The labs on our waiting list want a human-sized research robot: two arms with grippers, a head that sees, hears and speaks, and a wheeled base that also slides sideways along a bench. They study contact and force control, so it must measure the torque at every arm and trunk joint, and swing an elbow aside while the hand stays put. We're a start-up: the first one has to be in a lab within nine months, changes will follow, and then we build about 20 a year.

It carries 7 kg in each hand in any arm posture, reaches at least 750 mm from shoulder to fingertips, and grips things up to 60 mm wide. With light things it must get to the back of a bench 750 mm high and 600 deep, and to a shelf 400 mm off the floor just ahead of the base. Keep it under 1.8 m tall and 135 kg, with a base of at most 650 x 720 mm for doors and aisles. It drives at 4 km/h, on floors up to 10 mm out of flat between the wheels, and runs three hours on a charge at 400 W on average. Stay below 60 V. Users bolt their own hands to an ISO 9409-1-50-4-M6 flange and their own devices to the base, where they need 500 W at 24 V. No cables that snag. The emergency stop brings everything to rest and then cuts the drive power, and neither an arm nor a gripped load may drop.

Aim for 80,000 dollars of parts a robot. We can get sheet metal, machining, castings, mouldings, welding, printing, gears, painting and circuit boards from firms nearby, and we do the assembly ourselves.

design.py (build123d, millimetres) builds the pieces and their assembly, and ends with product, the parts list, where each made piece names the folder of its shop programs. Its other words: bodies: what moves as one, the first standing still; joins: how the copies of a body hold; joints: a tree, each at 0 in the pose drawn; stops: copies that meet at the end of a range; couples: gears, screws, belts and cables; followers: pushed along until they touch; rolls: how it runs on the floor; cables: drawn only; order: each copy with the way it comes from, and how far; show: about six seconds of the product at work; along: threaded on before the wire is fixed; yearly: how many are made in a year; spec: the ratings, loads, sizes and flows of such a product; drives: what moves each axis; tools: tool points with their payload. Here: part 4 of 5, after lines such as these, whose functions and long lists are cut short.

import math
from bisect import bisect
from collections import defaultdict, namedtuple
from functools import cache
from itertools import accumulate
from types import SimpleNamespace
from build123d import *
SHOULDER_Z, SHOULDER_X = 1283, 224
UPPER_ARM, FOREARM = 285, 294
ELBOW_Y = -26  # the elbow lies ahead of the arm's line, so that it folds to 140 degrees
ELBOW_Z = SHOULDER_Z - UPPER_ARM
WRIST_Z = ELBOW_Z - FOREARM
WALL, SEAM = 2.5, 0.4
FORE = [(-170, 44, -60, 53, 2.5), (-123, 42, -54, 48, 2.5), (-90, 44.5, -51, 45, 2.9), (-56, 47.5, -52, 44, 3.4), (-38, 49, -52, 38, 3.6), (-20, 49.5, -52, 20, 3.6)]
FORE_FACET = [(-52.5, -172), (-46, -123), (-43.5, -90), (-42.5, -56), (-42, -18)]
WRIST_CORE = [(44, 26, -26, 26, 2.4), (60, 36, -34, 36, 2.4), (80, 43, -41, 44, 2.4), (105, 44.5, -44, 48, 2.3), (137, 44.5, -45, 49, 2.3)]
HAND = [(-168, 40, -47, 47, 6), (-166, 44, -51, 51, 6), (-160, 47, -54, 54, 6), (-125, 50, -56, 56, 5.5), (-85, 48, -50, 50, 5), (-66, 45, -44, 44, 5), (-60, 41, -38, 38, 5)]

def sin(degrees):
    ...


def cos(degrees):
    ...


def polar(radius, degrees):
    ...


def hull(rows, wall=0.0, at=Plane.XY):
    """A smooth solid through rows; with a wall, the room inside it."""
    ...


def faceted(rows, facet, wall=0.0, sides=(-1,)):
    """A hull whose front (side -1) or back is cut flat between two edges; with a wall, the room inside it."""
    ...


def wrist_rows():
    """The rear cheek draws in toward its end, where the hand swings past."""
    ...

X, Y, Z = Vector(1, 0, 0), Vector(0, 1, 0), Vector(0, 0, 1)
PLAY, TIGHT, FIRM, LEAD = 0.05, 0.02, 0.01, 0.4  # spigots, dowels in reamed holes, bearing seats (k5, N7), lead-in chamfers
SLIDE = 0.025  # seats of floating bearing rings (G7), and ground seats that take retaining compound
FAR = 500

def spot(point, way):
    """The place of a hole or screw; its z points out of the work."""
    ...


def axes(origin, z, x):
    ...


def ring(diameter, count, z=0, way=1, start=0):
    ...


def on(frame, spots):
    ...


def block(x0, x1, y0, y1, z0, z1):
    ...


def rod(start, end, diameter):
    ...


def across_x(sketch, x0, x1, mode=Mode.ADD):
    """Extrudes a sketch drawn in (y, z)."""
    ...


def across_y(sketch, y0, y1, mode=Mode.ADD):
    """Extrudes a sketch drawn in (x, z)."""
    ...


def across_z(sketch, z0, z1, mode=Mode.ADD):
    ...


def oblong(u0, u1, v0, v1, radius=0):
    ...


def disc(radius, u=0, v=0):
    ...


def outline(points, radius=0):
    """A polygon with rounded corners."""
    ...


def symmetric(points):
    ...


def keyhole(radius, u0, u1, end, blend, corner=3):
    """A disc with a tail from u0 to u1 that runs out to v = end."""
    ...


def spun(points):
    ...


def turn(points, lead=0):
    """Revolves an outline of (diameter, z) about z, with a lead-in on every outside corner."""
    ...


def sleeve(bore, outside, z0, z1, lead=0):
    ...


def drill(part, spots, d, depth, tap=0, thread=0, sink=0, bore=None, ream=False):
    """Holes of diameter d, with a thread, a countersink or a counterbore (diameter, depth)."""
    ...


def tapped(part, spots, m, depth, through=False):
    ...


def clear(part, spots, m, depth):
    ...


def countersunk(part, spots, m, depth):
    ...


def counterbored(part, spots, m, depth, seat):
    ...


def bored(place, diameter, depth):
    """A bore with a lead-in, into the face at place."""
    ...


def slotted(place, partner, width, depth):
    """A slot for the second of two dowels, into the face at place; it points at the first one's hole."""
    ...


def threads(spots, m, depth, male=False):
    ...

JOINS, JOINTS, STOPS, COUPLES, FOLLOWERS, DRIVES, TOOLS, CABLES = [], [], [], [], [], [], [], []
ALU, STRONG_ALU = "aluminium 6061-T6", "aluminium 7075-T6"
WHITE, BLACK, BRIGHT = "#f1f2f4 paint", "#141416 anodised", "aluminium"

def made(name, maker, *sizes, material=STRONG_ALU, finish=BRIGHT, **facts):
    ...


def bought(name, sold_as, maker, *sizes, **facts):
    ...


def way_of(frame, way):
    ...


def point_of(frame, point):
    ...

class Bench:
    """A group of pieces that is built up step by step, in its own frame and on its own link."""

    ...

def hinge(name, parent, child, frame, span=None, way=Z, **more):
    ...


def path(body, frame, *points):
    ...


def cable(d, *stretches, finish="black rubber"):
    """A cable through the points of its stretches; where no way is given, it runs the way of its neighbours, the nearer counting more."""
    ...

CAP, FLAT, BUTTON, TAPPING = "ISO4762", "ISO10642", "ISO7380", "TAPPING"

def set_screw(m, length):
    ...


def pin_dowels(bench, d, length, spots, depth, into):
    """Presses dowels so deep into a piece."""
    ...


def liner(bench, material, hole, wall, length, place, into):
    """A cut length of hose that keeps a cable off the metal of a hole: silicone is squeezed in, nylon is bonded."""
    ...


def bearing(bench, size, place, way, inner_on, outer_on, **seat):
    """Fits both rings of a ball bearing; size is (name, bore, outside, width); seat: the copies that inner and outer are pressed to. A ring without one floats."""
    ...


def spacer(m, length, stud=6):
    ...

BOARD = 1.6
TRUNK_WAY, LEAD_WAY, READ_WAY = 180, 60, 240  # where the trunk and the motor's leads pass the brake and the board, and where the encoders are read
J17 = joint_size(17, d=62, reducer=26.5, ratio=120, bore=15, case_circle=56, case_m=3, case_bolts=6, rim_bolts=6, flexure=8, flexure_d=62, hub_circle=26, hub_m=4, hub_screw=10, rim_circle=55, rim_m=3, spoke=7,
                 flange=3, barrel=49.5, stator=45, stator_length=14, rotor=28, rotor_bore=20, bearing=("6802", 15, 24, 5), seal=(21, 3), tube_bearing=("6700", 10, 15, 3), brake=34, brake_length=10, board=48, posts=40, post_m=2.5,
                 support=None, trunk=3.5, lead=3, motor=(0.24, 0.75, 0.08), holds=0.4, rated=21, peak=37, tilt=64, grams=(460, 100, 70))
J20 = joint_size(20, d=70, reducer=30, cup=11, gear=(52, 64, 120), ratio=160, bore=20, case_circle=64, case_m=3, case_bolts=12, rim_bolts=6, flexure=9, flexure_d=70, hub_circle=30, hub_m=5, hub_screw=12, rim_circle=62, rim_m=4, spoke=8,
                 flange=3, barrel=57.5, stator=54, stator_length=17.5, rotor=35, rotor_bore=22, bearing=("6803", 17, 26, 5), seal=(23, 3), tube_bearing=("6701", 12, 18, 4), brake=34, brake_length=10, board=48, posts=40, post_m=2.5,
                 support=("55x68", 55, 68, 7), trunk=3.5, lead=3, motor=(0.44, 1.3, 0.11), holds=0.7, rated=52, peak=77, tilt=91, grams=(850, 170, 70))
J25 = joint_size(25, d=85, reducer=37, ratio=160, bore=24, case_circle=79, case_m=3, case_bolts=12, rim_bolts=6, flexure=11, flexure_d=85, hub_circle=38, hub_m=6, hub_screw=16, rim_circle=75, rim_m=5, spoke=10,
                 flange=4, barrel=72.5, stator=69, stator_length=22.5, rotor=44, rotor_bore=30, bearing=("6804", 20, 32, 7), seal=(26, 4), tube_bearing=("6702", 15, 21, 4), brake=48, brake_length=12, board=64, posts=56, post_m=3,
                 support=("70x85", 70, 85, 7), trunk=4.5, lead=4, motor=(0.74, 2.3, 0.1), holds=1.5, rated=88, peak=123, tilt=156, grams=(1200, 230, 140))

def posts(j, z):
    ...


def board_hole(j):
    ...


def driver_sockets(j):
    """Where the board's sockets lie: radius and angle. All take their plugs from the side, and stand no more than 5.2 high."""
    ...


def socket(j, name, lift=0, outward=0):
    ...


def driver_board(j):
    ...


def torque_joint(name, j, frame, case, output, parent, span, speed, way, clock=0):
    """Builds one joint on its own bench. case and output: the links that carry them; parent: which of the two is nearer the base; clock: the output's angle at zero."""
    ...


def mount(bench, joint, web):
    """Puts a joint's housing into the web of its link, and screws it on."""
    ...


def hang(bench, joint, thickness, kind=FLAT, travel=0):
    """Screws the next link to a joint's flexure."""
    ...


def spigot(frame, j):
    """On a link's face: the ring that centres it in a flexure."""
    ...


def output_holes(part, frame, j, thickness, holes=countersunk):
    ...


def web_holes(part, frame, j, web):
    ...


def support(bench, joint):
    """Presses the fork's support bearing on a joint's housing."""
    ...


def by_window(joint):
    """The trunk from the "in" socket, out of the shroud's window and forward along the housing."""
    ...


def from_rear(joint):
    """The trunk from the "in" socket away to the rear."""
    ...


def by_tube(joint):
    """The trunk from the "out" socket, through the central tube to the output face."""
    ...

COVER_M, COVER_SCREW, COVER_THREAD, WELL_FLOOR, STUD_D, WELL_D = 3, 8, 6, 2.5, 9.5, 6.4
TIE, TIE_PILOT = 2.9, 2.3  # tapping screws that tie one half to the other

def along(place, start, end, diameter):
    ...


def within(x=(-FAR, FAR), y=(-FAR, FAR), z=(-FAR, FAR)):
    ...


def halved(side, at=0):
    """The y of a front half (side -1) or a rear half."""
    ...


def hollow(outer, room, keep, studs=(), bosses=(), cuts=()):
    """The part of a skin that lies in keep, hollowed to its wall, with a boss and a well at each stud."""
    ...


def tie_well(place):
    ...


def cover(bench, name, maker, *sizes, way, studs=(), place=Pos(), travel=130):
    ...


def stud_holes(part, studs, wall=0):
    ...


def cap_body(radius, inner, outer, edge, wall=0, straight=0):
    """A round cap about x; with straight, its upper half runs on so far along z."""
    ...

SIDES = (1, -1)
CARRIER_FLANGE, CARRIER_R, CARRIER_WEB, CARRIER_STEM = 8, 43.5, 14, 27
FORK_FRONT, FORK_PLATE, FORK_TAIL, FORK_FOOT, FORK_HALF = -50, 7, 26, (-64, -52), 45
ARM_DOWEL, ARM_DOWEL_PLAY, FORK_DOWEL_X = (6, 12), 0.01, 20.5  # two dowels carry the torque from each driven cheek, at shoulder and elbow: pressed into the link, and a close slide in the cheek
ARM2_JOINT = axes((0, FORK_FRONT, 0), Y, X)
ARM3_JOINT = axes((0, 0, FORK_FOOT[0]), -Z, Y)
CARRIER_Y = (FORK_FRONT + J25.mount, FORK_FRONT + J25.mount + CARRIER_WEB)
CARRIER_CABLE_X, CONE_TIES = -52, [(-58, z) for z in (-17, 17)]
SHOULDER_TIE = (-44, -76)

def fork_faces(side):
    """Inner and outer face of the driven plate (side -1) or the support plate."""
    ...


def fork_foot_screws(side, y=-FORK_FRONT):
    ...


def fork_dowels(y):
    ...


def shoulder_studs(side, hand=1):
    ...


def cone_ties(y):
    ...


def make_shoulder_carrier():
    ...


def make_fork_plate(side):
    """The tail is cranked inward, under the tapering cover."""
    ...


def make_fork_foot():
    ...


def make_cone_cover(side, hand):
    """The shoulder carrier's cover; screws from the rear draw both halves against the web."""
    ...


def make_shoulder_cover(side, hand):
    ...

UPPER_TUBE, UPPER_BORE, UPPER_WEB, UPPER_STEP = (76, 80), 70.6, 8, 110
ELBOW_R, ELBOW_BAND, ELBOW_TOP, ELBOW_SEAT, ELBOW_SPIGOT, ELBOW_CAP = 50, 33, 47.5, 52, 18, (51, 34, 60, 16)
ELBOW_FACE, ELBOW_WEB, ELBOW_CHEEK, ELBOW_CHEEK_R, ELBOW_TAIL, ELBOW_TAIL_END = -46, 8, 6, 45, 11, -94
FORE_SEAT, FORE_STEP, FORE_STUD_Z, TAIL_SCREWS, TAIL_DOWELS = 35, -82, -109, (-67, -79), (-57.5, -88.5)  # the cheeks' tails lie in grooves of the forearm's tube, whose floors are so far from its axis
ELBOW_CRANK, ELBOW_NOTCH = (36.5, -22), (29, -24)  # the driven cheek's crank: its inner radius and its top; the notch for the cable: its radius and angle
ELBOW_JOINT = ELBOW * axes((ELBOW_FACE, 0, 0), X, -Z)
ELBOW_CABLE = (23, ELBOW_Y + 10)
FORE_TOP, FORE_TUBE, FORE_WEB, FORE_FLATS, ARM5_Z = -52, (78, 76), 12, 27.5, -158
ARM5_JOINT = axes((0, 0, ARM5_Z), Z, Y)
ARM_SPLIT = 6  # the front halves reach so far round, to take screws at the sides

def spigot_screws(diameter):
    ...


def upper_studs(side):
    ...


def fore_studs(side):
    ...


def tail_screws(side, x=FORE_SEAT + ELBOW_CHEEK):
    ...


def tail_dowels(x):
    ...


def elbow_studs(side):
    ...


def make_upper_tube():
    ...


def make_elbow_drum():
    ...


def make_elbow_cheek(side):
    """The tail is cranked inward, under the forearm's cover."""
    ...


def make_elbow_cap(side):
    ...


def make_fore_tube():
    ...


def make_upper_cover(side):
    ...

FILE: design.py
def make_fore_cover(side):
    round_elbow = rod((-FAR, ELBOW_Y, 0), (FAR, ELBOW_Y, 0), 2 * ELBOW_CAP[0] + 0.8)
    with BuildPart() as half:
        hollow(faceted(FORE, FORE_FACET), faceted(FORE, FORE_FACET, WALL), within(y=halved(side, ARM_SPLIT), z=(ARM5_Z - 6, -26)), fore_studs(side), cuts=[round_elbow])
    return half.part


# ---------------------------------------------------------------- wrist, about its centre; what the covers hide
BELT_SPAN, BELT_PITCH, BELT_WIDTH, BELT_BACK, PULLEY_TEETH = 96, 8, 12, 2.2, 24
PULLEY_PITCH_R = PULLEY_TEETH * BELT_PITCH / math.pi / 2
PULLEY_R, PULLEY_Y, PULLEY_RIM, PULLEY_BOSS, PULLEY_CIRCLE = PULLEY_PITCH_R - 0.69, (43, 55.5), 1.5, (44, 6.5), 32
GROOVE_FLANK, GROOVE_CENTRE, GROOVE_DEPTH, GROOVE_TIP = 5.3, 2.6, 2.83, 0.75  # S8M, JIS B 1857: the flanks' arcs have their centres on the pitch line
GROOVE_ROOT = 2.15  # for a 4 cutter
BELT_GUARD = (35.4, 61, 6.5)  # the rear cover swells round the belt: radius, face, edge radius
WRIST_FLANGE, WRIST_HALF, WRIST_WEB, WRIST_SWEEP = 6.5, 31.5, 6.8, 63.5
ARM5_FACE = Pos(0, 0, FOREARM) * ARM5_JOINT * Rot(0, 0, 90)
ARM6_JOINT = axes((0, 39, BELT_SPAN), -Y, X)
ARM7_JOINT = axes((-48, 0, 0), X, Z)
WEB_Y = (ARM6_JOINT.position.Y - J17.mount - WRIST_WEB, ARM6_JOINT.position.Y - J17.mount)
CHEEK_Y, CHEEK_R, CHEEK_HALF, WRIST_BEARING = (34.5, 42.5), 24, 27, ("6805", 25, 37, 7)
GUIDE = (2.5, 2)  # width and height of the rails on the web, between which the cheeks' horns slide
SADDLE, SADDLE_SLEEVE, SADDLE_SEAT, SADDLE_TRAVEL = (21.5, 66), (5.2, 7, 15), 4.2, 0.7  # a dowel sleeve round each saddle screw lies in both horns, and has so much room each way in the web
JACK, JACK_ANGLE, JACK_EAR = (4, 16), 45, (19, 4.2)  # a jack screw bears on each sleeve; its ear's length from the sleeve's centre, and half its width
CROSS, CROSS_R, LUG_Y, HUB_SLOT = 13, 31.2, 34, 2
HUB_FACE, HUB_BORE, HUB_D = 44, 7, WRIST_BEARING[1] + 3
WRIST_RING, WRIST_HEAD, CLIP_AT, CLIP = (36, 1.2), (16, 9, 2.5), (12, 38), (0.8, 6, 9)  # the encoder at the front, opposite the belt; the trunk's clip: its wall, its width, and its screw's distance
CUP_R, CUP_WALL, CUP_X, PLUG = 33.5, 2, (-39, 43), (-16, 8)
HOOD, HOOD_REACH, HOOD_POST = (27.5, 1.5, 6), 62.3, (8, 10, 20)  # the hood over the tool plug: radius, wall, edge radius; its reach from axis 6, inside the wrist's sweep; its posts on the cup: diameter, height, distance from the middle
WRIST_TOP = FOREARM + ARM5_Z - WRIST_FLANGE - 0.5


def saddle_screws(y, way=-Y):
    """They clamp the web between the horns; slackened, both cheeks slide as one between the web's rails."""
    return [spot((side * SADDLE[0], y, SADDLE[1]), way) for side in SIDES]


def jack_screws(distance):
    """They push the cheeks away from the drive, until the belt has 500 N a strand, and stay there as stops."""
    x, z = polar(1, JACK_ANGLE)
    return [spot((side * (SADDLE[0] + distance * x), sum(WEB_Y) / 2, SADDLE[1] + distance * z), (side * x, 0, z)) for side in SIDES]


def pulley_screws(z):
    return ring(PULLEY_CIRCLE, 6, z, -1)


def pulley_dowel(z, way=-1):
    return ring(PULLEY_CIRCLE, 1, z, way, 30)


def wrist_head_screws(y):
    return [spot((x, y, WRIST_RING[0] / 2 + 0.5 + WRIST_HEAD[1] / 2), -Y) for x in (-5.5, 5.5)]


def clip_screws(y):
    return [spot((CLIP_AT[0] - CLIP[2], y, CLIP_AT[1]), -Y)]


def hub_screws(y):
    return [spot((0, y, z), Y * y) for z in (-8.5, 8.5)]


def cup_screws(radius):
    return [spot((0, *polar(radius, a)), (0, *polar(1, a))) for a in (60, 240)]


def hood_screws(lift=0):
    """On the ends of the cup's two posts, or so far above them."""
    return [spot((CUP_X[1] + HOOD_POST[1] + lift, *polar(HOOD_POST[2], a)), X) for a in (60, 240)]


def wrist_studs(side):
    return [spot((k * WRIST_HALF, sum(WEB_Y) / 2, 122), X * k) for k in SIDES] if side < 0 else [spot((0, CHEEK_Y[1], z), Y) for z in (37, 58)]


def make_wrist_carrier():
    top, half = ARM5_FACE.position.Z, WRIST_HALF
    with BuildPart() as carrier:
        across_z(disc(half) + outline(symmetric([(half, 0), (half, WEB_Y[0]), polar(half, 2 * math.degrees(math.atan2(WEB_Y[0], half)))])), top - WRIST_FLANGE, top)
        edge, slope = CHEEK_HALF + GUIDE[0], math.tan(math.radians(JACK_ANGLE))
        x, z, _ = Vector(*SADDLE) + Vector(*polar(JACK_EAR[0], JACK_ANGLE)) + Vector(*polar(JACK_EAR[1], JACK_ANGLE - 90))
        with BuildSketch(mode=Mode.PRIVATE) as web:
            add(outline(symmetric([(edge, 50), (edge, z - (x - edge) * slope), (x, z), (half, z + (x - half) / slope), (half, top - 1)])))
            fillet([v for k in (1, 3) for v in web.vertices().group_by(Axis.Y)[k]], 4.5)
        across_y(web.sketch - disc(WRIST_SWEEP), *WEB_Y)
        for side in SIDES:
            across_y(oblong(*sorted((side * (CHEEK_HALF + PLAY / 2), side * edge)), 50, 75) - disc(WRIST_SWEEP), WEB_Y[0] - GUIDE[1], WEB_Y[1] + GUIDE[1])
        spigot(ARM5_FACE, J17)
        across_z(oblong(-4.5, 4.5, -17, 4.5, 4.4), BELT_SPAN + J17.barrel / 2 + 4, top, Mode.SUBTRACT)
        bored(spot((0, WEB_Y[1], BELT_SPAN), Y), J17.barrel + PLAY, WRIST_WEB)
        output_holes(carrier, ARM5_FACE, J17, WRIST_FLANGE)
        web_holes(carrier, ARM6_JOINT, J17, WRIST_WEB)
        drill(carrier, saddle_screws(WEB_Y[0]), SADDLE_SLEEVE[1] + 2 * SADDLE_TRAVEL, WRIST_WEB)
        tapped(carrier, jack_screws(JACK_EAR[0]), JACK[0], JACK_EAR[0] - SADDLE_SLEEVE[1] / 2, through=True)
        stud_holes(carrier, wrist_studs(-1))
    return carrier.part


def make_wrist_cheek(side):
    """A cheek stands off the web on two horns."""
    (inner, outer), web = (side * y for y in CHEEK_Y), WEB_Y[side > 0]
    plan = outline(symmetric([(CHEEK_R, 0), (CHEEK_HALF, 56), (CHEEK_HALF, 74)])) + disc(CHEEK_R) - disc(J17.d / 2 + SADDLE_TRAVEL + 0.1, 0, BELT_SPAN)
    with BuildPart() as cheek:
        across_y(plan, *sorted((inner, outer)))
        across_y(plan - disc(WRIST_SWEEP) - oblong(-12, 12, 0, FAR), *sorted((inner, web)))
        bored(spot((0, outer, 0), Y * side), WRIST_BEARING[2] - FIRM, WRIST_BEARING[3])
        across_y(disc(WRIST_BEARING[2] / 2 - 1.5), *sorted((inner, outer)), Mode.SUBTRACT)
        seats = saddle_screws(web, -Y * side)
        add([along(s, 0, -SADDLE_SEAT, SADDLE_SLEEVE[1] - side * TIGHT) for s in (seats if side > 0 else seats[:1])], mode=Mode.SUBTRACT)
        if side < 0:
            slotted(seats[1], seats[0], SADDLE_SLEEVE[1] + TIGHT, SADDLE_SEAT)  # it lies across the belt's pull, so both sleeves bear
            clear(cheek, saddle_screws(outer), 5, web - outer - SADDLE_SEAT)
            tapped(cheek, wrist_head_screws(outer), 2, 4.5)
            tapped(cheek, clip_screws(outer), 3, inner - outer, through=True)
        else:
            tapped(cheek, saddle_screws(web + SADDLE_SEAT), 5, 12.5)
            stud_holes(cheek, wrist_studs(side), outer - inner)
    return cheek.part


def make_saddle_sleeve():
    with BuildPart() as sleeve_:
        sleeve(*SADDLE_SLEEVE[:2], 0, SADDLE_SLEEVE[2], 0.3)
    return sleeve_.part


def pulley_outline():
    floor = PULLEY_R - GROOVE_DEPTH
    with BuildSketch() as groove:
        add(oblong(floor, PULLEY_PITCH_R, -GROOVE_FLANK, GROOVE_FLANK))
        for side in SIDES:
            add(disc(GROOVE_FLANK, PULLEY_PITCH_R, side * GROOVE_CENTRE), mode=Mode.INTERSECT)
        fillet(groove.vertices().group_by(Axis.X)[0], GROOVE_ROOT)
    with BuildSketch() as teeth:
        with Locations(Rot(0, 0, 360 / PULLEY_TEETH)):
            Circle(PULLEY_R)
        with PolarLocations(0, PULLEY_TEETH):
            add(groove.sketch, mode=Mode.SUBTRACT)
        fillet([v for v in teeth.vertices() if abs(math.hypot(v.X, v.Y) - PULLEY_R) < 1e-4], GROOVE_TIP)
    return teeth.sketch


def pulley_heights():
    """In the drive's frame: the flange's face, the end of its boss, the end of the teeth, and the pulley's outer face."""
    near, far = (ARM6_JOINT.position.Y - y for y in PULLEY_Y)
    return near, near - PULLEY_BOSS[1], far, far - PULLEY_RIM


def make_pulley_flange():
    """The flexure's screws lie under the pulley's teeth, so the pulley has a flange of its own; that is also the belt's inner rim."""
    near, boss, _, _ = pulley_heights()
    with BuildPart() as flange:
        across_z(disc(J17.d / 2), near, 0)
        add(spun([(0, near), (PULLEY_BOSS[0] / 2, near), (PULLEY_BOSS[0] / 2, boss + LEAD), (PULLEY_BOSS[0] / 2 - LEAD, boss), (0, boss)]))
        spigot(Pos(), J17)
        across_z(disc(11), boss, 0, Mode.SUBTRACT)
        output_holes(flange, Pos(), J17, -near)
        tapped(flange, pulley_screws(boss), 4, -boss, through=True)
        drill(flange, pulley_dowel(boss), 4 - TIGHT, -boss, ream=True)
    return flange.part


def make_drive_pulley():
    """It bears on the end of the flange's boss, and goes on through the belt."""
    near, boss, far, face = pulley_heights()
    mouth = near - 0.1
    with BuildPart() as pulley:
        across_z(pulley_outline(), far, mouth)
        across_z(disc(J17.d / 2), face, far)
        bored(Pos(0, 0, mouth), PULLEY_BOSS[0] + PLAY, mouth - boss)
        across_z(disc(10), face, boss, Mode.SUBTRACT)
        countersunk(pulley, pulley_screws(face), 4, boss - face)
        drill(pulley, pulley_dowel(face), 4, boss - face, ream=True)
    return pulley.part


def make_wrist_hub(side):
    """Along z, which points away from the wrist's centre; the rear one is the driven pulley."""
    journal, top = WRIST_BEARING[1] + FIRM, PULLEY_Y[1] if side > 0 else HUB_FACE
    pulley = [(HUB_D, PULLEY_Y[0]), (2 * PULLEY_R, PULLEY_Y[0]), (2 * PULLEY_R, top)] if side > 0 else [(HUB_D, top)]
    with BuildPart() as hub:
        turn([(HUB_BORE, LUG_Y - HUB_SLOT), (journal, LUG_Y - HUB_SLOT), (journal, CHEEK_Y[1]), (HUB_D, CHEEK_Y[1]), *pulley, (HUB_BORE, top)], 0 if side > 0 else 0.3)
        across_z(oblong(-(CROSS + PLAY) / 2, (CROSS + PLAY) / 2, -FAR, FAR), 0, LUG_Y, Mode.SUBTRACT)
        screws = [spot((0, y, top), Z) for y in (-8.5, 8.5)]
        if side > 0:
            across_z(disc(PULLEY_R + 2) - pulley_outline(), *PULLEY_Y, Mode.SUBTRACT)
            counterbored(hub, screws, 4, top - LUG_Y, top - LUG_Y - 13)
        else:
            countersunk(hub, screws, 4, top - LUG_Y)  # flush, for they turn under the trunk
    return hub.part


def make_wrist_ring():
    with BuildPart() as ring_:
        sleeve(HUB_D + SLIDE, WRIST_RING[0], HUB_FACE - WRIST_RING[1], HUB_FACE)
    return ring_.part


def make_wrist_head():
    (width, length, height), start = WRIST_HEAD, WRIST_RING[0] / 2 + 0.5
    with BuildPart() as head:
        across_y(oblong(-width / 2, width / 2, start, start + length, 1), -CHEEK_Y[1] - height, -CHEEK_Y[1])
        clear(head, wrist_head_screws(-CHEEK_Y[1] - height), 2, height)
    return head.part


def clip_centre():
    return CLIP_AT[0], -CHEEK_Y[1] - CLIP[0] - J17.trunk / 2


def make_cable_clip():
    (wall, width, reach), (x, z), face = CLIP, CLIP_AT, -CHEEK_Y[1]
    with BuildPart() as clip:
        across_z(disc(J17.trunk / 2 + wall, *clip_centre()) + oblong(x - reach - 3.5, x, face - 2 * wall, face) - disc(J17.trunk / 2, *clip_centre()), z - width / 2, z + width / 2)
        clear(clip, clip_screws(face - 2 * wall), 3, 2 * wall)
    return clip.part


def make_belt():
    # The belt's 48 teeth lie in the pulleys' grooves; only its back is drawn
    with BuildPart() as belt:
        with BuildSketch(Plane.XZ.offset(-sum(PULLEY_Y) / 2)), Locations((0, BELT_SPAN / 2)):
            SlotCenterToCenter(BELT_SPAN, 2 * (PULLEY_R + BELT_BACK), rotation=90)
            SlotCenterToCenter(BELT_SPAN, 2 * PULLEY_R, rotation=90, mode=Mode.SUBTRACT)
        extrude(amount=BELT_WIDTH / 2, both=True)
    return belt.part


def make_cross_plate():
    with BuildSketch() as plan:
        Circle(CROSS_R)
        Rectangle(2 * LUG_Y, 25)
        fillet([v for v in plan.vertices() if abs(v.X) < LUG_Y - 1], 2.6)
        with GridLocations(2 * LUG_Y, 0, 2, 1):
            SlotOverall(14, 5.4, mode=Mode.SUBTRACT)
    with BuildPart() as plate:
        across_x(plan.sketch, -CROSS / 2, CROSS / 2)
        bored(spot((-CROSS / 2, 0, 0), -X), J17.barrel + PLAY, CROSS)
        web_holes(plate, ARM7_JOINT, J17, CROSS)
        tapped(plate, hub_screws(LUG_Y) + hub_screws(-LUG_Y), 4, 8.1)
        tapped(plate, cup_screws(CROSS_R), 3, CROSS_R - J17.barrel / 2, through=True)
    return plate.part


def make_wrist_cup():
    with BuildPart() as cup:
        add(cap_body(CUP_R, *CUP_X, 6))
        add(cap_body(CUP_R, *CUP_X, 6, CUP_WALL), mode=Mode.SUBTRACT)
        add([along(s, -HOOD_POST[1] - 1, 0, HOOD_POST[0]) for s in hood_screws()])
        across_y(oblong(-FAR, 13.5, -14.5, 14.5, 4), -FAR, FAR, Mode.SUBTRACT)
        drill(cup, [spot((CUP_X[1], *PLUG), X)], 8.2, CUP_WALL)
        drill(cup, [spot((CUP_X[1], PLUG[0] + 6, PLUG[1] + 11), X)], 4, CUP_WALL)
        drill(cup, hood_screws(), TIE_PILOT, HOOD_POST[1] + 1)
        clear(cup, cup_screws(CUP_R), 3, CUP_WALL + 0.1)
    return cup.part


def make_wrist_hood():
    """It shuts in the tool plug and its lead's loop; its crown is round about axis 6, to swing past the wrist's web."""
    (radius, wall, edge), ends = HOOD, hood_screws()
    body = lambda less: cap_body(radius, CUP_X[1] + SEAM, HOOD_REACH + 2, edge, less) & rod((0, -FAR, 0), (0, FAR, 0), 2 * (HOOD_REACH - less))
    with BuildPart() as hood:
        hollow(body(0), body(wall), within(), bosses=[along(s, 0, 150, 9) for s in ends], cuts=[tie_well(s) for s in ends])
    return hood.part


def make_tool_socket():
    with BuildPart() as socket_:
        turn([(0, 16), (7, 16), (10, 13.5), (10, 6), (11, 5), (11, 0), (8, 0), (8, -6), (0, -6)])
    return socket_.part


def make_socket_nut():
    with BuildPart() as nut:
        with BuildSketch():
            RegularPolygon(5, 6, major_radius=False)
            Circle(4, mode=Mode.SUBTRACT)
        extrude(amount=-2)
    return nut.part


def round_belt(wall):
    with BuildSketch() as plan, Locations((0, (BELT_SPAN + SADDLE_TRAVEL) / 2)):
        SlotCenterToCenter(BELT_SPAN + SADDLE_TRAVEL, 2 * (BELT_GUARD[0] - wall), rotation=90)
    return plan.sketch


def belt_guard(wall):
    _, face, edge = BELT_GUARD
    with BuildPart() as guard:
        across_y(round_belt(wall), 0, face - wall)
        fillet(guard.edges().group_by(Axis.Y)[-1], edge - wall)
    return guard.part


@cache
def wrist_hull(wall):
    sweep_ = rod((0, -CHEEK_Y[0] - 0.5 - 0.8 * wall, 0), (0, CHEEK_Y[0] + 0.5 + 0.8 * wall, 0), 2 * WRIST_SWEEP)
    return hull(wrist_rows(), wall) + hull(WRIST_CORE, wall) + belt_guard(wall) - sweep_


def make_wrist_cover(side):
    with BuildPart() as half:
        hollow(wrist_hull(0), wrist_hull(WALL), within(y=halved(side), z=(-FAR, WRIST_TOP)), wrist_studs(side))
        across_y(oblong(-CHEEK_HALF - 0.6, CHEEK_HALF + 0.6, 0, 78) + disc(CHEEK_HALF + 0.6), -CHEEK_Y[1] + 4, CHEEK_Y[1] - 4, Mode.SUBTRACT)
        across_y(oblong(-CHEEK_HALF - GUIDE[0] - 0.6, CHEEK_HALF + GUIDE[0] + 0.6, 0, 78), WEB_Y[0] - GUIDE[1] - 0.6, WEB_Y[1] + GUIDE[1] + 0.6, Mode.SUBTRACT)
        if side > 0:  # it slides on over the belt, and the hand's bracket swings up to its rim
            across_y(round_belt(WALL - 0.1), 0, CHEEK_Y[1] - 4, Mode.SUBTRACT)
            across_y(oblong(-FAR, FAR, 0, BRACKET + 1 - ARM7_JOINT.position.X), 0, BRACKET_HALF + 1, Mode.SUBTRACT)
    return half.part


# ---------------------------------------------------------------- hand, about the wrist's centre; what the covers hide
BRACKET, BRACKET_HALF, BRACKET_END = 5, 22, -85
BRACKET_RIB, BRACKET_RIB_TOP = 4, -34  # below the joint the bracket is thicker, and a dado in it holds the tool flange
FLANGE_Z, FLANGE_CIRCLE, FLANGE_PILOT = (-80, -72), 50, 31.5  # ISO 9409-1-50-4-M6
COUPLING, COUPLING_LIP = 12, 2  # the coupling stays on the flange, and the gripper comes off it by four screws
DOWEL_BOSS, PALM_RELIEF = 4.5, 13  # radii of the coupling's boss round its dowel, and of the room for it in the palm
PALM, PALM_WALL, PALM_CORNER, PALM_Z, SOLE, SOLE_HALF = 32, 4, 10.5, -141, 5, 48
SOLE_Z = PALM_Z - SOLE
MOTOR_Z, SOLE_BOSS = PALM_Z - 3, (16.5, 2.5)  # the motor stands in a pocket of the sole, over a boss between the rails
GRIP_MOTOR, GRIP_BRAKE, GRIP_MOTOR_CIRCLE, GRIP_SHAFT = (42, 49), (30, 10), 26, 6
MODULE, PINION_TEETH, BACKLASH, PINION_HUB = 0.8, 18, 0.08, 12
PINION_R = MODULE * PINION_TEETH / 2
RAIL_X, RAIL, RAIL_HOLES, RAIL_SEAT = 23, (12, 90, 8), (-37.5, -12.5, 12.5, 37.5), 3.5  # MGN12
CARRIAGE, CARRIAGE_GAP, CARRIAGE_HOLES, CARRIAGE_Y = (27, 45.4, 13), 3, 20, -18  # MGN12H; the rated grip asks 15 of its 36 N m, the peak at a fingertip 23
STROKE, RACK, RACK_WIDTH, JAW, JAW_EDGE = 36, 5, 20, 4, 37
RACK_X = (PINION_R - MODULE, PINION_R - MODULE + RACK_WIDTH)
RACK_Z = SOLE_Z - CARRIAGE[2]
JAW_Z = RACK_Z - RACK
RACK_GAPS = range(-16, 3)
FINGER_HALF, FINGER, FINGER_Z, FINGER_SEAT, FINGER_SCREW = 21, 12, (-168.5, -261), 5, (15.5, -179)
GRIP_BOARD = axes((-PALM - 6, 0, -116), -X, -Z)
HAND_HOLLOW_R = 69  # the hand's top is hollowed, to swing past the wrist


def flange_screws(x):
    return [spot((x, y, sum(FLANGE_Z) / 2), -X) for y in (-16.5, -7.5, 7.5, 16.5)]


def flange_bolts(z):
    return ring(FLANGE_CIRCLE, 4, z, -1, 45)


def coupling_screws(y):
    return [spot((x, side * y, FLANGE_Z[0] - (COUPLING + COUPLING_LIP) / 2), Y * side) for side in SIDES for x in (-6.5, 6.5)]


def sole_screws(z):
    return [spot((i * (PALM - 4.5), k * (PALM - 4.5), z), -Z) for i in SIDES for k in SIDES]


def rail_screws(z):
    return [spot((RAIL_X, y, z), -Z) for y in RAIL_HOLES]


def carriage_screws(z, rows=SIDES):
    """The inner row (-1) goes through the rack, the outer through the jaw's land."""
    return [spot((RAIL_X + row * CARRIAGE_HOLES / 2, CARRIAGE_Y + k * CARRIAGE_HOLES / 2, z), -Z) for row in rows for k in SIDES]


def motor_screws(z):
    return ring(GRIP_MOTOR_CIRCLE, 4, z, -1, 45)


def stop_pins():
    reach = CARRIAGE[1] / 2 + 1.5
    return [spot((RAIL_X - 9.5, y, SOLE_Z), -Z) for y in (CARRIAGE_Y - reach, CARRIAGE_Y + STROKE + reach)]


def finger_screws(y):
    return [spot((k * FINGER_SCREW[0], y, FINGER_SCREW[1]), -Y) for k in SIDES]


def both_jaws(spots):
    return spots + on(Rot(0, 0, 180), spots)


def hand_studs(side):
    return [spot((x, side * PALM, -127), Y * side) for x in (-20.5, 20.5)]


def make_hand_bracket():
    face = ARM7_JOINT.position.X
    with BuildPart() as bracket:
        across_x(keyhole(J17.d / 2 + 0.5, -BRACKET_HALF, BRACKET_HALF, BRACKET_END, 20), face - BRACKET, face)
        for z0, z1 in ((FLANGE_Z[1] + PLAY / 2, BRACKET_RIB_TOP), (BRACKET_END + 1.5, FLANGE_Z[0] - PLAY / 2)):
            across_x(oblong(2 - BRACKET_HALF, BRACKET_HALF - 2, z0, z1), face, face + BRACKET_RIB)
        spigot(ARM7_JOINT, J17)
        across_x(disc(5), face - BRACKET, face, Mode.SUBTRACT)
        across_x(oblong(-2.2, 2.2, -FAR, 0), face - BRACKET, face - 2, Mode.SUBTRACT)
        across_x(oblong(-2.2, 2.2, -FAR, FLANGE_Z[0], 2.15), face - BRACKET, face, Mode.SUBTRACT)
        across_x(oblong(-2.2, 2.2, -FAR, FLANGE_Z[0]), face, face + BRACKET_RIB, Mode.SUBTRACT)
        output_holes(bracket, ARM7_JOINT, J17, BRACKET, clear)
        clear(bracket, flange_screws(face - BRACKET), 4, BRACKET)
    return bracket.part


def make_tool_flange():
    face, (low, high) = ARM7_JOINT.position.X, FLANGE_Z
    with BuildPart() as flange:
        across_z(Rot(0, 0, 90) * keyhole(31.5, -BRACKET_HALF, BRACKET_HALF, -face, 10.5, 0), low, high)
        bored(spot((0, 0, low), -Z), FLANGE_PILOT, high - low)
        tapped(flange, flange_bolts(low), 6, high - low, through=True)
        drill(flange, ring(FLANGE_CIRCLE, 1, low, -1), 6, high - low, ream=True)
        tapped(flange, flange_screws(face), 4, 8.5)
    return flange.part

def make_coupling():
    top, pilot, plug = FLANGE_Z[0], (FLANGE_PILOT - PLAY) / 2, PALM - PALM_WALL - PLAY / 2
    with BuildSketch() as plan:
        RectangleRounded(2 * plug, 2 * plug, PALM_CORNER)
        add(disc(DOWEL_BOSS, FLANGE_CIRCLE / 2))
        fillet([v for v in plan.vertices() if abs(v.X - plug) < 0.01 and abs(v.Y) < DOWEL_BOSS], 6.5)
    with BuildPart() as coupling:
        across_z(oblong(-PALM, PALM, -PALM, PALM, 3), top - COUPLING_LIP, top)
        across_z(plan.sketch, top - COUPLING, top - COUPLING_LIP)
        add(spun([(0, top), (pilot, top), (pilot, top + 3 - LEAD), (pilot - LEAD, top + 3), (0, top + 3)]))
        across_z(disc(GRIP_BRAKE[0] / 2 + 1), top - COUPLING, top - 4, Mode.SUBTRACT)
        counterbored(coupling, flange_bolts(top - COUPLING), 6, COUPLING, 6.2)
        drill(coupling, ring(FLANGE_CIRCLE, 1, top), 6 - TIGHT, 7, ream=True)
        tapped(coupling, coupling_screws(plug), 4, 7)
    return coupling.part


def make_palm():
    top = FLANGE_Z[0] - COUPLING_LIP
    with BuildPart() as palm:
        across_z(oblong(-PALM, PALM, -PALM, PALM, 3), PALM_Z, top)
        across_z(oblong(*[PALM_WALL - PALM, PALM - PALM_WALL] * 2, PALM_CORNER) + disc(PALM_RELIEF, FLANGE_CIRCLE / 2 + DOWEL_BOSS + 0.5 - PALM_RELIEF), PALM_Z, top, Mode.SUBTRACT)
        countersunk(palm, coupling_screws(PALM), 4, PALM_WALL)
        tapped(palm, sole_screws(PALM_Z), 3, 7)
        stud_holes(palm, hand_studs(-1) + hand_studs(1), PALM_WALL + 0.8)
        tapped(palm, on(GRIP_BOARD, posts(J17, -6)), J17.post_m, PALM_WALL + 0.3, through=True)
        drill(palm, on(GRIP_BOARD, [Pos(0, 0, -6)]), 8, PALM_WALL)
    return palm.part


def make_sole():
    with BuildPart() as sole:
        across_z(oblong(-PALM, PALM, -SOLE_HALF, SOLE_HALF, 4), SOLE_Z, PALM_Z)
        across_z(disc(SOLE_BOSS[0]), SOLE_Z - SOLE_BOSS[1], SOLE_Z)
        across_z(disc(GRIP_MOTOR[0] / 2 + 0.3), MOTOR_Z, PALM_Z, Mode.SUBTRACT)
        bored(spot((0, 0, MOTOR_Z), Z), 18 + PLAY, SOLE)
        countersunk(sole, sole_screws(SOLE_Z), 3, SOLE)
        countersunk(sole, motor_screws(SOLE_Z - SOLE_BOSS[1]), 3, MOTOR_Z - SOLE_Z + SOLE_BOSS[1])
        tapped(sole, both_jaws(rail_screws(SOLE_Z)), 3, SOLE, through=True)
        drill(sole, both_jaws(stop_pins()), 3 - TIGHT, SOLE, ream=True)
    return sole.part


def make_grip_motor():
    with BuildPart() as motor:
        turn([(8, -1.5), (18, -1.5), (18, 0), (GRIP_MOTOR[0], 0), (GRIP_MOTOR[0], GRIP_MOTOR[1]), (GRIP_BRAKE[0], GRIP_MOTOR[1]), (GRIP_BRAKE[0], GRIP_MOTOR[1] + GRIP_BRAKE[1]), (0, GRIP_MOTOR[1] + GRIP_BRAKE[1]), (0, 12), (8, 12)], LEAD)
        tapped(motor, motor_screws(0), 3, 6)
    return motor.part


def make_grip_shaft():
    end = JAW_Z - MOTOR_Z
    with BuildPart() as shaft:
        turn([(0, end), (GRIP_SHAFT - TIGHT, end), (GRIP_SHAFT - TIGHT, -1.5), (7.95, -1.5), (7.95, 11.95), (0, 11.95)], LEAD)
        add(block(-FAR, FAR, -FAR, 0.5 - GRIP_SHAFT / 2, end, -5), mode=Mode.SUBTRACT)
    return shaft.part


def pinion_outline():
    base, tip, root = PINION_R * cos(20), PINION_R + MODULE, PINION_R - 1.25 * MODULE
    involute = lambda radius: math.degrees(math.tan(math.acos(base / radius)) - math.acos(base / radius))
    half = lambda radius: 90 / PINION_TEETH - math.degrees(BACKLASH / 2 / PINION_R) + involute(PINION_R) - involute(radius)
    with BuildSketch() as tooth:
        with BuildLine():
            flanks = [ThreePointArc(*(polar(r, k * half(r)) for r in (base, PINION_R, tip))) for k in SIDES]
            Line(flanks[0] @ 1, flanks[1] @ 1)
            Polyline(flanks[0] @ 0, polar(root - 0.3, half(base)), polar(root - 0.3, -half(base)), flanks[1] @ 0)
        make_face()
    with BuildSketch() as gear:
        Circle(root)
        with PolarLocations(0, PINION_TEETH):
            add(tooth.sketch)
    return gear.sketch


def set_screw_spot():
    return spot((0, -PINION_HUB / 2, RACK_Z + 5), -Y)


def make_pinion():
    with BuildPart() as pinion:
        turn([(GRIP_SHAFT, JAW_Z), (2 * (PINION_R + MODULE), JAW_Z), (2 * (PINION_R + MODULE), RACK_Z), (PINION_HUB, RACK_Z), (PINION_HUB, RACK_Z + 9), (GRIP_SHAFT, RACK_Z + 9)])
        across_z(disc(PINION_R + 2) - pinion_outline(), JAW_Z, RACK_Z, Mode.SUBTRACT)
        tapped(pinion, [set_screw_spot()], 3, (PINION_HUB - GRIP_SHAFT) / 2 + 0.5, through=True)
    return pinion.part


def rail_section(play=0):
    """In (x, z), with a ball track in each side."""
    width, _, height = RAIL
    tracks = [disc(1 - play, RAIL_X + k * width / 2, SOLE_Z - height + 2.5) for k in SIDES]
    return oblong(RAIL_X - width / 2 - play, RAIL_X + width / 2 + play, SOLE_Z - height - play, SOLE_Z) - tracks


def make_rail():
    with BuildPart() as rail:
        across_y(rail_section(), -RAIL[1] / 2, RAIL[1] / 2)
        counterbored(rail, rail_screws(SOLE_Z - RAIL[2]), 3, RAIL[2], RAIL[2] - RAIL_SEAT)
    return rail.part


def make_carriage():
    width, length, _ = CARRIAGE
    with BuildPart() as carriage:
        across_y(oblong(RAIL_X - width / 2, RAIL_X + width / 2, RACK_Z, SOLE_Z - CARRIAGE_GAP) - rail_section(0.04), CARRIAGE_Y - length / 2, CARRIAGE_Y + length / 2)
        tapped(carriage, carriage_screws(RACK_Z), 3, 3.5)
    return carriage.part


def make_rack():
    pitch, slope = math.pi * MODULE, math.tan(math.radians(20))
    half = lambda depth: pitch / 4 + BACKLASH / 2 - depth * slope
    gap = outline([(PINION_R + depth, k * half(depth)) for k, depth in ((-1, -1.2 * MODULE), (-1, 1.25 * MODULE), (1, 1.25 * MODULE), (1, -1.2 * MODULE))])
    with BuildPart() as rack:
        across_z(oblong(*RACK_X, -51, 8) - [Pos(0, k * pitch) * gap for k in RACK_GAPS], JAW_Z, RACK_Z)
        clear(rack, carriage_screws(JAW_Z, [-1]), 3, RACK)
    return rack.part


def make_jaw():
    seat, low, inner = -STROKE - FINGER + FINGER_SEAT, FINGER_SCREW[1] - 7, PINION_R + MODULE + 1
    with BuildPart() as jaw:
        across_z(oblong(inner, JAW_EDGE, seat, CARRIAGE_Y + 15), JAW_Z - JAW, JAW_Z)
        across_z(oblong(RACK_X[1] + 1, JAW_EDGE, CARRIAGE_Y - 15, CARRIAGE_Y + 15), JAW_Z, RACK_Z)
        across_y(outline([(FINGER_HALF, JAW_Z), (inner, JAW_Z), (inner, FINGER_Z[0]), (-FINGER_HALF, FINGER_Z[0]), (-FINGER_HALF, low), (FINGER_HALF, low)]), seat, -STROKE - 0.2)
        countersunk(jaw, carriage_screws(JAW_Z - JAW, [-1]), 3, JAW)
        countersunk(jaw, carriage_screws(JAW_Z - JAW, [1]), 3, JAW + RACK)
        tapped(jaw, finger_screws(seat), 3, FINGER - FINGER_SEAT - 0.2, through=True)
    return jaw.part


def make_finger():
    front, (top, tip) = -STROKE - FINGER, FINGER_Z
    with BuildPart() as finger:
        across_y(oblong(-FINGER_HALF, FINGER_HALF, tip, top, 1.5), front, -STROKE)
        across_y(oblong(-FAR, FAR, FINGER_SCREW[1] - 7.1, FAR), front + FINGER_SEAT, 0, Mode.SUBTRACT)
        across_y(oblong(-FAR, FAR, -FAR, -205), -STROKE - 2, 0, Mode.SUBTRACT)
        countersunk(finger, finger_screws(front), 3, FINGER_SEAT)
    return finger.part


def make_finger_pad():
    with BuildPart() as pad:
        across_y(oblong(0.5 - FINGER_HALF, FINGER_HALF - 0.5, FINGER_Z[1] + 0.5, -205.5, 1.5), -STROKE - 2, -STROKE)
    return pad.part


@cache
def hand_hull(wall):
    return hull(HAND, wall) - rod((-FAR, 0, 0), (FAR, 0, 0), 2 * (HAND_HOLLOW_R + wall))


def make_hand_cover(side):
    bottom, reach = HAND[0][0], STROKE + FINGER + 0.6
    ways = [block(-FAR, ARM7_JOINT.position.X + 9, -BRACKET_HALF - 0.6, BRACKET_HALF + 0.6, BRACKET_END - 0.6, 0), block(-JAW_EDGE - 0.8, JAW_EDGE + 0.8, -reach, reach, -FAR, JAW_Z + 1),
            Rot(0, 0, 90 + 90 * side) * block(RACK_X[0] - 0.6, RACK_X[1] + 0.6, -FAR, 0, bottom - 1, RACK_Z + 0.8)]
    with BuildPart() as half:
        hollow(hand_hull(0), hand_hull(WALL), within(y=halved(side)), hand_studs(side), cuts=ways)
    return half.part


# ---------------------------------------------------------------- an arm, from the fingers up
def arm_frames(side):
    top, wrist = Pos(side * SHOULDER_X, 0, SHOULDER_Z), Pos(side * SHOULDER_X, 0, WRIST_Z)
    return SimpleNamespace(top=top, carrier=top * Rot(0, 90 - 90 * side, 0), line=Pos(side * SHOULDER_X, 0, ELBOW_Z), wrist=wrist, hand=wrist * Rot(0, 0, 90 - 90 * side))


def build_gripper(wrist, arm):
    """The gripper is built and tried on a bench of its own."""
    steel = {"material": "bearing steel 100Cr6", "finish": "steel"}
    flange = wrist.fit(made("Tool flange", make_tool_flange, finish=BLACK), X)
    wrist.screws(BUTTON, 4, 12, flange_screws(ARM7_JOINT.position.X - BRACKET))
    coupling = Bench(f"{arm} coupling", wrist.body, wrist.frame)
    pin_dowels(coupling, 6, 10, ring(FLANGE_CIRCLE, 1, FLANGE_Z[0]), 5.5, coupling.fit(made("Coupling", make_coupling, finish=BLACK)))
    wrist.take(coupling, -Z)
    wrist.screws(CAP, 6, 12, flange_bolts(FLANGE_Z[0] - COUPLING + 6.2))
    hand = Bench(f"{arm} gripper unit", wrist.body, wrist.frame)
    box = hand.fit(made("Palm", make_palm, material=ALU, finish=BLACK))
    liner(hand, "silicone", 8, 0.5, PALM_WALL + 1, GRIP_BOARD * Pos(0, 0, -5.5), box)
    board = hand.at(hand.frame * GRIP_BOARD)
    board.fit_all(spacer(J17.post_m, 6), posts(J17, -6))
    board.fit(driver_board(J17))
    board.screws(CAP, J17.post_m, 6, posts(J17, BOARD))

    drive, pinion_body = Bench(f"{arm} gripper drive", hand.body, hand.frame), f"{arm} gripper"
    sole = drive.fit(made("Sole", make_sole, material=ALU, finish=BLACK))
    sold_as = "brushless servo gearmotor 42 mm, 48 V 50 W, planetary 33:1, 2 N m, with encoder and a holding brake for 3 N m at the shaft, released by 24 V 3 W"
    motor = drive.lay(bought("Gripper gearmotor", sold_as, make_grip_motor, grams=330, material="steel C45", finish="blackened steel", threads=threads(motor_screws(0), 3, 6)), Pos(0, 0, MOTOR_Z))
    shaft = drive.lay(bought("Gripper gearmotor shaft", sold_as, make_grip_shaft, material="steel C45", finish="steel"), Pos(0, 0, MOTOR_Z), pinion_body)
    drive.step([motor, shaft], Z)
    drive.screws(FLAT, 3, 10, motor_screws(SOLE_Z - SOLE_BOSS[1]))
    pinion = drive.fit(made("Pinion", make_pinion, material="steel C45", finish="blackened steel"), -Z, body=pinion_body, glue=shaft)
    drive.at(hand.frame, pinion_body).fit_all(set_screw(3, 4), [set_screw_spot() * Pos(0, 0, 0.5)])
    hand.take(drive, -Z)
    hand.screws(FLAT, 3, 10, sole_screws(SOLE_Z))
    span = round(math.degrees(STROKE / PINION_R), 2)
    hinge(pinion_body, hand.body, pinion_body, hand.frame, (0, span))
    DRIVES.append({"joint": pinion_body, "by": [motor, shaft], "rated": 2, "peak": 2.5, "speed": 600, "brake": True})  # 139 N a finger holds twice the payload; it back-drives while the brake is open, and keeps its grip without power
    fingers = [hand.at(hand.frame * Rot(0, 0, 180 * k), f"{arm} finger {k + 1}") for k in (0, 1)]
    for finger in fingers:
        guide = hand.at(finger.frame)
        guide.fit(bought("Rail", "miniature guide rail MGN12, 90 long", make_rail, **steel), -Z)
        guide.screws(CAP, 3, 8, rail_screws(SOLE_Z - RAIL_SEAT))
        carriage = finger.fit(bought("Carriage", "ball carriage MGN12H", make_carriage, grams=54, threads=threads(carriage_screws(RACK_Z), 3, 3.5), **steel), -Y, travel=80)
        pins = pin_dowels(guide, 3, 10, stop_pins(), SOLE, sole)
        STOPS.extend({"joint": finger.body, "at": at, "between": [carriage, pin]} for at, pin in zip((0, STROKE), pins))
    for finger in fingers:
        name = finger.body
        rack = finger.fit(made("Rack", make_rack, material="steel C45", finish="zinc steel"), -Z)
        finger.fit(made("Jaw", make_jaw, finish=BLACK), -Z)
        finger.screws(FLAT, 3, 12, carriage_screws(JAW_Z - JAW))
        tip = Bench(f"{name} tip", name, finger.frame)
        blade = tip.fit(made("Finger", make_finger, finish=BLACK))
        tip.fit(bought("Finger pad", "self-adhesive grip pad 41 x 55 x 2", make_finger_pad, material="rubber NBR", finish="black rubber"), Y, glue=blade)
        finger.take(tip, -Y, 60)
        finger.screws(FLAT, 3, 10, finger_screws(-STROKE - FINGER))
        JOINTS.append({"name": name, "type": "slide", "on": hand.body, "moves": name, "at": point_of(finger.frame, (RAIL_X, CARRIAGE_Y, RACK_Z)), "axis": way_of(finger.frame, Y), "range": [0, STROKE]})
        COUPLES.append({"follows": name, "drive": pinion_body, "ratio": STROKE / span, "between": [rack, pinion]})
    wrist.take(hand, -Z)
    wrist.screws(FLAT, 4, 10, coupling_screws(PALM))
    TOOLS.append({"on": flange, "at": point_of(hand.frame, (0, 0, FINGER_Z[1] + 30)), "payload_kg": 7})


def build_hand(arm, frames):
    """The wrist's cross with the seventh axis, and the gripper."""
    cross = Bench(f"{arm} hand", f"{arm} cross", frames.hand)
    cross.fit(made("Cross plate", make_cross_plate))
    joint = torque_joint(f"{arm} arm 7", J17, frames.hand * ARM7_JOINT, cross.body, f"{arm} hand", cross.body, (-75, 75), 240, -X)
    mount(cross, joint, CROSS)
    cup = Bench(f"{arm} wrist cup", cross.body, frames.hand)
    cover(cup, "Wrist cup", make_wrist_cup, way=X)
    thread = lambda male, depth: [{"male": male, "d": 8, "pitch": 0.5, "from": (0, 0, 0), "to": (0, 0, -depth)}]
    plug = spot((CUP_X[1], *PLUG), X)
    cup.fit_all(bought("Tool socket", "panel socket M8 with 10 contacts (24 V and 8 signals), with plug", make_tool_socket, material="PA6", finish="#2fb66b plastic", threads=thread(True, 6)), [plug])
    cup.fit(bought("Socket nut", "panel nut M8 x 0.5", make_socket_nut, material="brass C360", finish="brass", threads=thread(False, 2)), -X, plug * Pos(0, 0, -CUP_WALL))
    cross.take(cup, X)
    cross.screws(BUTTON, 3, 6, cup_screws(CUP_R))
    hand = cross.at(frames.hand, joint.output)
    hand.fit(made("Hand bracket", make_hand_bracket, finish=BLACK), -X)
    hang(hand, joint, BRACKET, BUTTON)
    build_gripper(hand, arm)
    groove, end = ARM7_JOINT.position.X - BRACKET + 1.4, BRACKET_END + 2.5
    cable(3, by_tube(joint), path(hand.body, frames.hand, (groove + 4, 0, -0.5), (groove + 0.5, 0, -3.5), (groove, 0, -9), (groove, 0, -20), (groove, 0, end + 14), (groove - 0.2, 0, end + 3.4), (groove + 1, 0, end + 0.4), (groove + 4, 0, end - 0.6), (-44, 0, end - 1), (-41, 0, end - 6)), path(hand.body, frames.hand * GRIP_BOARD, (-15, 0, 5), (-driver_sockets(J17)["in"][0], 0, BOARD + 2)))
    cable(2.4, path(hand.body, frames.hand * GRIP_BOARD, (*polar(11, LEAD_WAY), BOARD + 2), (*polar(5, LEAD_WAY), 5), (0, 0, 0), (0, 0, -8), (0, 0, -6 - PALM + GRIP_MOTOR[0] / 2)), finish="#d9731a plastic")
    inside = -6 - PALM + GRIP_MOTOR[0] / 2
    cable(1.2, path(hand.body, frames.hand * GRIP_BOARD, *((*polar(r, READ_WAY), z) for r, z in ((board_hole(J17) + 5, 0), (board_hole(J17) + 3.5, -2.2), (3.5, -3.8), (2.2, -7), (2.2, -11), (2.2, inside)))), finish="grey plastic")
    cable(1.2, path(hand.body, frames.hand * GRIP_BOARD, (*polar(*driver_sockets(J17)["brake"]), BOARD + 2), (-2.5, 4.5, 4), (-1, 2, 0), (-1, 2, -11), (-10, 2, -13.5), (-21, 0, -14), (-23, 0, inside - 6)), finish="red plastic")
    y, z = PLUG
    cable(3, path(cross.body, frames.hand, (CUP_X[1] + 9, y, z + 5), (CUP_X[1] + 9, y + 2, z + 10), (CUP_X[1] + 4, y + 6, z + 11), (CUP_X[1] - 3, y + 6, z + 11), (36, -4, 8), (33, 0, 0), (20, 0, 0)))  # the plug's lead, which goes through the seventh axis to the tool
    cable(2, path(cross.body, frames.hand, (CUP_X[1] - 5, y - 1, z - 3.8), (CUP_X[1] - 6, y - 3, z - 9), (35, -22, -6), (30, -27, -2)), finish="grey plastic")  # the socket's wires leave the trunk before the last board
    return cross, joint


def build_wrist_cheek(wrist, side, cross):
    """A cheek takes its bearing and hub on a bench of its own; the hub is pressed in with the inner ring on a sleeve."""
    title, hub = ("rear", "Driven pulley") if side > 0 else ("front", "Wrist hub")
    bench = Bench(f"{wrist.body} cheek {title}", wrist.body, wrist.frame)
    cheek = bench.fit(made(f"Wrist cheek {title}", make_wrist_cheek, side))
    if side > 0:
        sleeves = bench.fit_all(bought("Dowel sleeve", "hardened dowel sleeve {} x {} x {}".format(*SADDLE_SLEEVE), make_saddle_sleeve, material="steel C45", finish="blackened steel"), saddle_screws(WEB_Y[1] + SADDLE_SEAT))
        JOINS.extend([copy, cheek, "press"] for copy in sleeves)
    rings = bearing(bench, WRIST_BEARING, spot((0, side * CHEEK_Y[1], 0), -Y * side), Y * side, cross, wrist.body, outer=cheek)
    return bench, bench.fit(made(hub, make_wrist_hub, side), Y * side, axes((0, 0, 0), Y * side, X), body=cross, press=rings.inner)


def build_forearm(arm, frames):
    fore = Bench(f"{arm} forearm", f"{arm} forearm", frames.line)
    pin_dowels(fore, *ARM_DOWEL, tail_dowels(FORE_SEAT), ARM_DOWEL[1] - ELBOW_CHEEK, fore.fit(made("Forearm tube", make_fore_tube)))
    roll = torque_joint(f"{arm} arm 5", J17, frames.line * ARM5_JOINT, fore.body, f"{arm} wrist", fore.body, (-165, 165), 160, Z, clock=90)
    mount(fore, roll, FORE_WEB)
    wrist = fore.at(frames.wrist, roll.output)
    wrist.fit(made("Wrist carrier", make_wrist_carrier), -Z)
    hang(wrist, roll, WRIST_FLANGE)
    name, way = f"{arm} arm 6", -Y * math.copysign(1, frames.wrist.position.X)
    bend = torque_joint(f"{name} pulley", J17, frames.wrist * ARM6_JOINT, wrist.body, f"{name} pulley", wrist.body, None, 0, way)
    mount(wrist, bend, WRIST_WEB)
    drive, (near, boss, _, face) = wrist.at(bend.face, bend.output), pulley_heights()
    flange = drive.fit(made("Pulley flange", make_pulley_flange), -Z)
    hang(wrist, bend, -near)
    pin_dowels(drive, 4, 10, pulley_dowel(boss), 6, flange)
    cross, tilt = build_hand(arm, frames)
    rear, driven = build_wrist_cheek(wrist, 1, cross.body)
    rear.take(cross, -Y)
    rear.at(frames.wrist, cross.body).screws(CAP, 4, 20, hub_screws(LUG_Y + 13))
    wrist.take(rear, Y)
    front, hub = build_wrist_cheek(wrist, -1, cross.body)
    wrist.take(front, -Y)
    wrist.screws(CAP, 5, 55, saddle_screws(-CHEEK_Y[1]))
    hubs, ahead = wrist.at(frames.wrist, cross.body), axes((0, 0, 0), -Y, X)
    liner(hubs, "silicone", HUB_BORE, 0.5, HUB_FACE - LUG_Y, spot((0, -HUB_FACE, 0), -Y), hub)
    hubs.screws(FLAT, 4, 16, hub_screws(-HUB_FACE))
    hubs.fit(bought("Wrist encoder ring", f"absolute encoder ring {WRIST_RING[0]} mm, 17 bit", make_wrist_ring, material="stainless steel 430", finish="dark grey plastic"), -Y, ahead, glue=hub)
    wrist.fit(bought("Wrist read head", "read head for an absolute encoder ring, 12 to 60 V, CAN FD", make_wrist_head, grams=2, material="FR4", finish="black plastic"), -Y)
    wrist.screws(CAP, 2, 6, wrist_head_screws(-CHEEK_Y[1] - WRIST_HEAD[2]))
    wrist.fit(bought("Cable clip", f"P-clip for a {J17.trunk} cable", make_cable_clip, material="PA6", finish="white plastic"), -Y)
    wrist.screws(BUTTON, 3, 6, clip_screws(-CHEEK_Y[1] - 2 * CLIP[0]))
    belt = wrist.fit(bought("Belt", "high-torque toothed belt 384-S8M-12, carbon cord, for 1100 N of pull on 24 teeth", make_belt, material="rubber CR", finish="black rubber"), Y)
    pulley = drive.fit(made("Drive pulley", make_drive_pulley), -Z)
    drive.screws(FLAT, 4, 16, pulley_screws(face))
    wrist.fit_all(set_screw(*JACK), jack_screws(SADDLE_SLEEVE[1] / 2 + JACK[1]), 30)
    JOINTS.insert(next(k for k, joint in enumerate(JOINTS) if joint["on"] == cross.body), {"name": name, "type": "hinge", "on": wrist.body, "moves": cross.body, "at": point_of(frames.wrist, (0, 0, 0)), "axis": way_of(Pos(), way), "range": [-90, 105]})  # beyond -90 the hand's bracket meets the wrist
    COUPLES.insert(0, {"follows": bend.output, "drive": name, "between": [pulley, driven], "belt": belt})
    DRIVES.append({"joint": name, "by": [bend.stator, bend.rotor], "rated": 20, "peak": 30, "speed": 160, "brake": True})

    over = BELT_SPAN + J17.barrel / 2 + 6
    cable(J17.trunk, by_tube(roll), path(wrist.body, frames.wrist, (0, -2, over + 7), (0, -8, over + 1.5), (0, -16, over - 1), (-3, -32, over - 1), (-9, -41, over - 3), (-19, -43, BELT_SPAN + 14), (-21, -42.5, BELT_SPAN + 4)), from_rear(bend)[:1])
    outside, (x, y), z = -HUB_FACE - 3.5, clip_centre(), CLIP_AT[1]
    down = [(x, y, z + 12), (x, y, z + 4), (x, y, z - 4), (x, y - 0.8, z - 12), (x - 1, outside, 14), (7, outside, 5), (3, outside + 0.6, 1.4), (0.4, -HUB_FACE, 0.2), (0, -39, 0)]
    cable(1.5, path(wrist.body, frames.wrist, *((u, -CHEEK_Y[1] - 1.2, v) for u, v in ((-5, WRIST_RING[0] / 2 + 0.5 + WRIST_HEAD[1]), (-5, 45), (-2, 62), (3, 76)))), path(wrist.body, bend.frame, socket(J17, "out")), finish="grey plastic")
    cable(J17.trunk, path(wrist.body, bend.frame, socket(J17, "out")), path(wrist.body, frames.wrist, (7, outside + 1, 102), (10, outside + 1, 70), *down),
          path(cross.body, frames.wrist, *((x * math.copysign(1, frames.wrist.position.X), y, z) for x, y, z in ((1, -32, 0), (6, -29, 0), (16, -28, 0), (30, -27, -2), (37, -18, -8)))), path(cross.body, tilt.frame, socket(J17, "in", 1)))
    return fore, roll


def build_arm(robot, arm, side, first):
    frames = arm_frames(side)
    shoulder = robot.at(frames.carrier, first.output)
    shoulder.fit(made("Shoulder carrier", make_shoulder_carrier), X)
    hang(shoulder, first, CARRIER_FLANGE)
    second = torque_joint(f"{arm} arm 2", J25, frames.carrier * ARM2_JOINT, shoulder.body, f"{arm} fork", shoulder.body, (-15, 180), 100, -Y * side, clock=90 - 90 * side)
    mount(shoulder, second, CARRIER_WEB)
    support(shoulder, second)
    for half, name in zip((-1, 1), ("front", "rear")):
        cover(robot.at(frames.top, shoulder.body), f"Cone cover {name} {arm}", make_cone_cover, half, side, way=Y * half)
    shoulder.screws(TAPPING, TIE, 25, cone_ties(CARRIER_Y[1] + WELL_FLOOR), 70)
    fork = robot.at(frames.top, second.output)
    fork.fit(made("Fork plate front", make_fork_plate, -1), -Y)
    hang(fork, second, FORK_PLATE)

    tube = Bench(f"{arm} upper arm tube", f"{arm} upper arm", frames.line)
    tube.fit(made("Upper arm tube", make_upper_tube))
    third = torque_joint(f"{arm} arm 3", J20, frames.top * ARM3_JOINT, tube.body, fork.body, fork.body, (-105, 105), 120, Z)
    mount(tube, third, UPPER_WEB)
    foot = tube.at(frames.top, fork.body)
    pin_dowels(foot, *ARM_DOWEL, fork_dowels(FORK_HALF), ARM_DOWEL[1] + FORK_FRONT + FORK_HALF, foot.fit(made("Fork foot", make_fork_foot), Z))
    hang(tube, third, FORK_FOOT[1] - FORK_FOOT[0])

    upper = Bench(f"{arm} arm", tube.body, frames.line)
    upper.fit(made("Elbow drum", make_elbow_drum, finish=BLACK))
    elbow = torque_joint(f"{arm} arm 4", J20, frames.line * ELBOW_JOINT, upper.body, f"{arm} forearm", upper.body, (0, 140), 120, -X)
    mount(upper, elbow, ELBOW_WEB)
    support(upper, elbow)
    cheeks = upper.at(frames.line, elbow.output)
    cheeks.fit(made("Elbow driven cheek", make_elbow_cheek, -1), -X)
    hang(cheeks, elbow, ELBOW_CHEEK)
    fore, roll = build_forearm(arm, frames)
    cheeks.take(fore, X)
    cheeks.screws(FLAT, 5, 12, tail_screws(-1))
    cheeks.fit(made("Elbow support cheek", make_elbow_cheek, 1), X, travel=60)
    cheeks.screws(FLAT, 5, 12, tail_screws(1))
    upper.take(tube, Z, 100)
    upper.screws(FLAT, 4, 10, spigot_screws(UPPER_TUBE[0]))
    robot.take(upper, Y)
    fork.screws(FLAT, 5, 16, fork_foot_screws(-1))
    fork.fit(made("Fork plate rear", make_fork_plate, 1), Y, travel=60)
    fork.screws(FLAT, 5, 16, fork_foot_screws(1))

    x, (front, back) = CARRIER_CABLE_X, CARRIER_Y
    cable(J25.trunk, by_tube(first), path(shoulder.body, frames.carrier, (-70, 0, 0), (x - 7, 1, 0), (x, front, 0), (x, back, 0), (x + 7, back + 9, 0)), by_window(second)[::-1])
    outside, channel = fork_faces(-1)[1] - 2.2, FORK_FOOT[1] - 4
    cable(4, by_tube(second), path(fork.body, frames.top, (0, outside + 6, -0.5), (0, outside + 1, -4.5), (0, outside, -12), (0, outside, -24), (0, outside - 0.3, -45.5), (0, outside + 2.4, -52), (0, outside + 11, channel + 1), (0, -36, channel), (0, -11, channel), (0, -3, channel - 2.5)), by_tube(third)[::-1])
    x, y = ELBOW_CABLE
    cable(J20.trunk, from_rear(third), path(upper.body, frames.line, (x - 8, y, 96), (x, y, 72), (x, y, 52), (x + 1, y - 2, 40), (x + 5, y - 7, 34.5)), by_window(elbow)[::-1])
    outside = ELBOW_FACE - ELBOW_CHEEK - 2.4
    across = [(x, ELBOW_Y + r * cos(ELBOW_NOTCH[1]), r * sin(ELBOW_NOTCH[1])) for x, r in ((outside + 6, 0.7), (outside + 1.3, 4.8), (outside, 11), (outside, 18), (outside, 26), (outside + 2.4, 33.5), (outside + 8, 38.5))]
    cable(J20.trunk, by_tube(elbow), path(cheeks.body, frames.line, *across, (-41, 13, -19), (-37.5, 16.5, -30), (-28, 17, -44), (-15, 10, -54), (-4, -6, -62)), from_rear(roll)[::-1])

def dress_arm(robot, arm, side):
    frames = arm_frames(side)
    for half, name in zip((-1, 1), ("front", "rear")):
        way = Y * half
        cover(robot.at(frames.top, f"{arm} fork"), f"Shoulder cover {name} {arm}", make_shoulder_cover, half, side, way=way, studs=shoulder_studs(half, side))
        cover(robot.at(frames.line, f"{arm} upper arm"), f"Upper arm cover {name}", make_upper_cover, half, way=way, studs=upper_studs(half))
        cover(robot.at(frames.line, f"{arm} forearm"), f"Forearm cover {name}", make_fore_cover, half, way=(way - Z * 0.25 * (half < 0)).normalized(), studs=fore_studs(half))
        cover(robot.at(frames.wrist, f"{arm} wrist"), f"Wrist cover {name}", make_wrist_cover, half, way=way, studs=wrist_studs(half))
        cover(robot.at(frames.hand, f"{arm} hand"), f"Hand cover {name}", make_hand_cover, half, way=way, studs=hand_studs(half))
    for half, name in zip((-1, 1), ("driven", "support")):
        cover(robot.at(frames.line, f"{arm} forearm"), f"Elbow cap {name}", make_elbow_cap, half, way=X * half, studs=elbow_studs(half), travel=35)
    robot.at(frames.top, f"{arm} fork").screws(TAPPING, TIE, 13, [spot((side * SHOULDER_TIE[0], -1 - WELL_FLOOR, SHOULDER_TIE[1]), -Y)], 70)
    cross = robot.at(frames.hand, f"{arm} cross")
    cover(cross, "Wrist hood", make_wrist_hood, way=X)
    cross.screws(TAPPING, TIE, 13, hood_screws(WELL_FLOOR), 70)
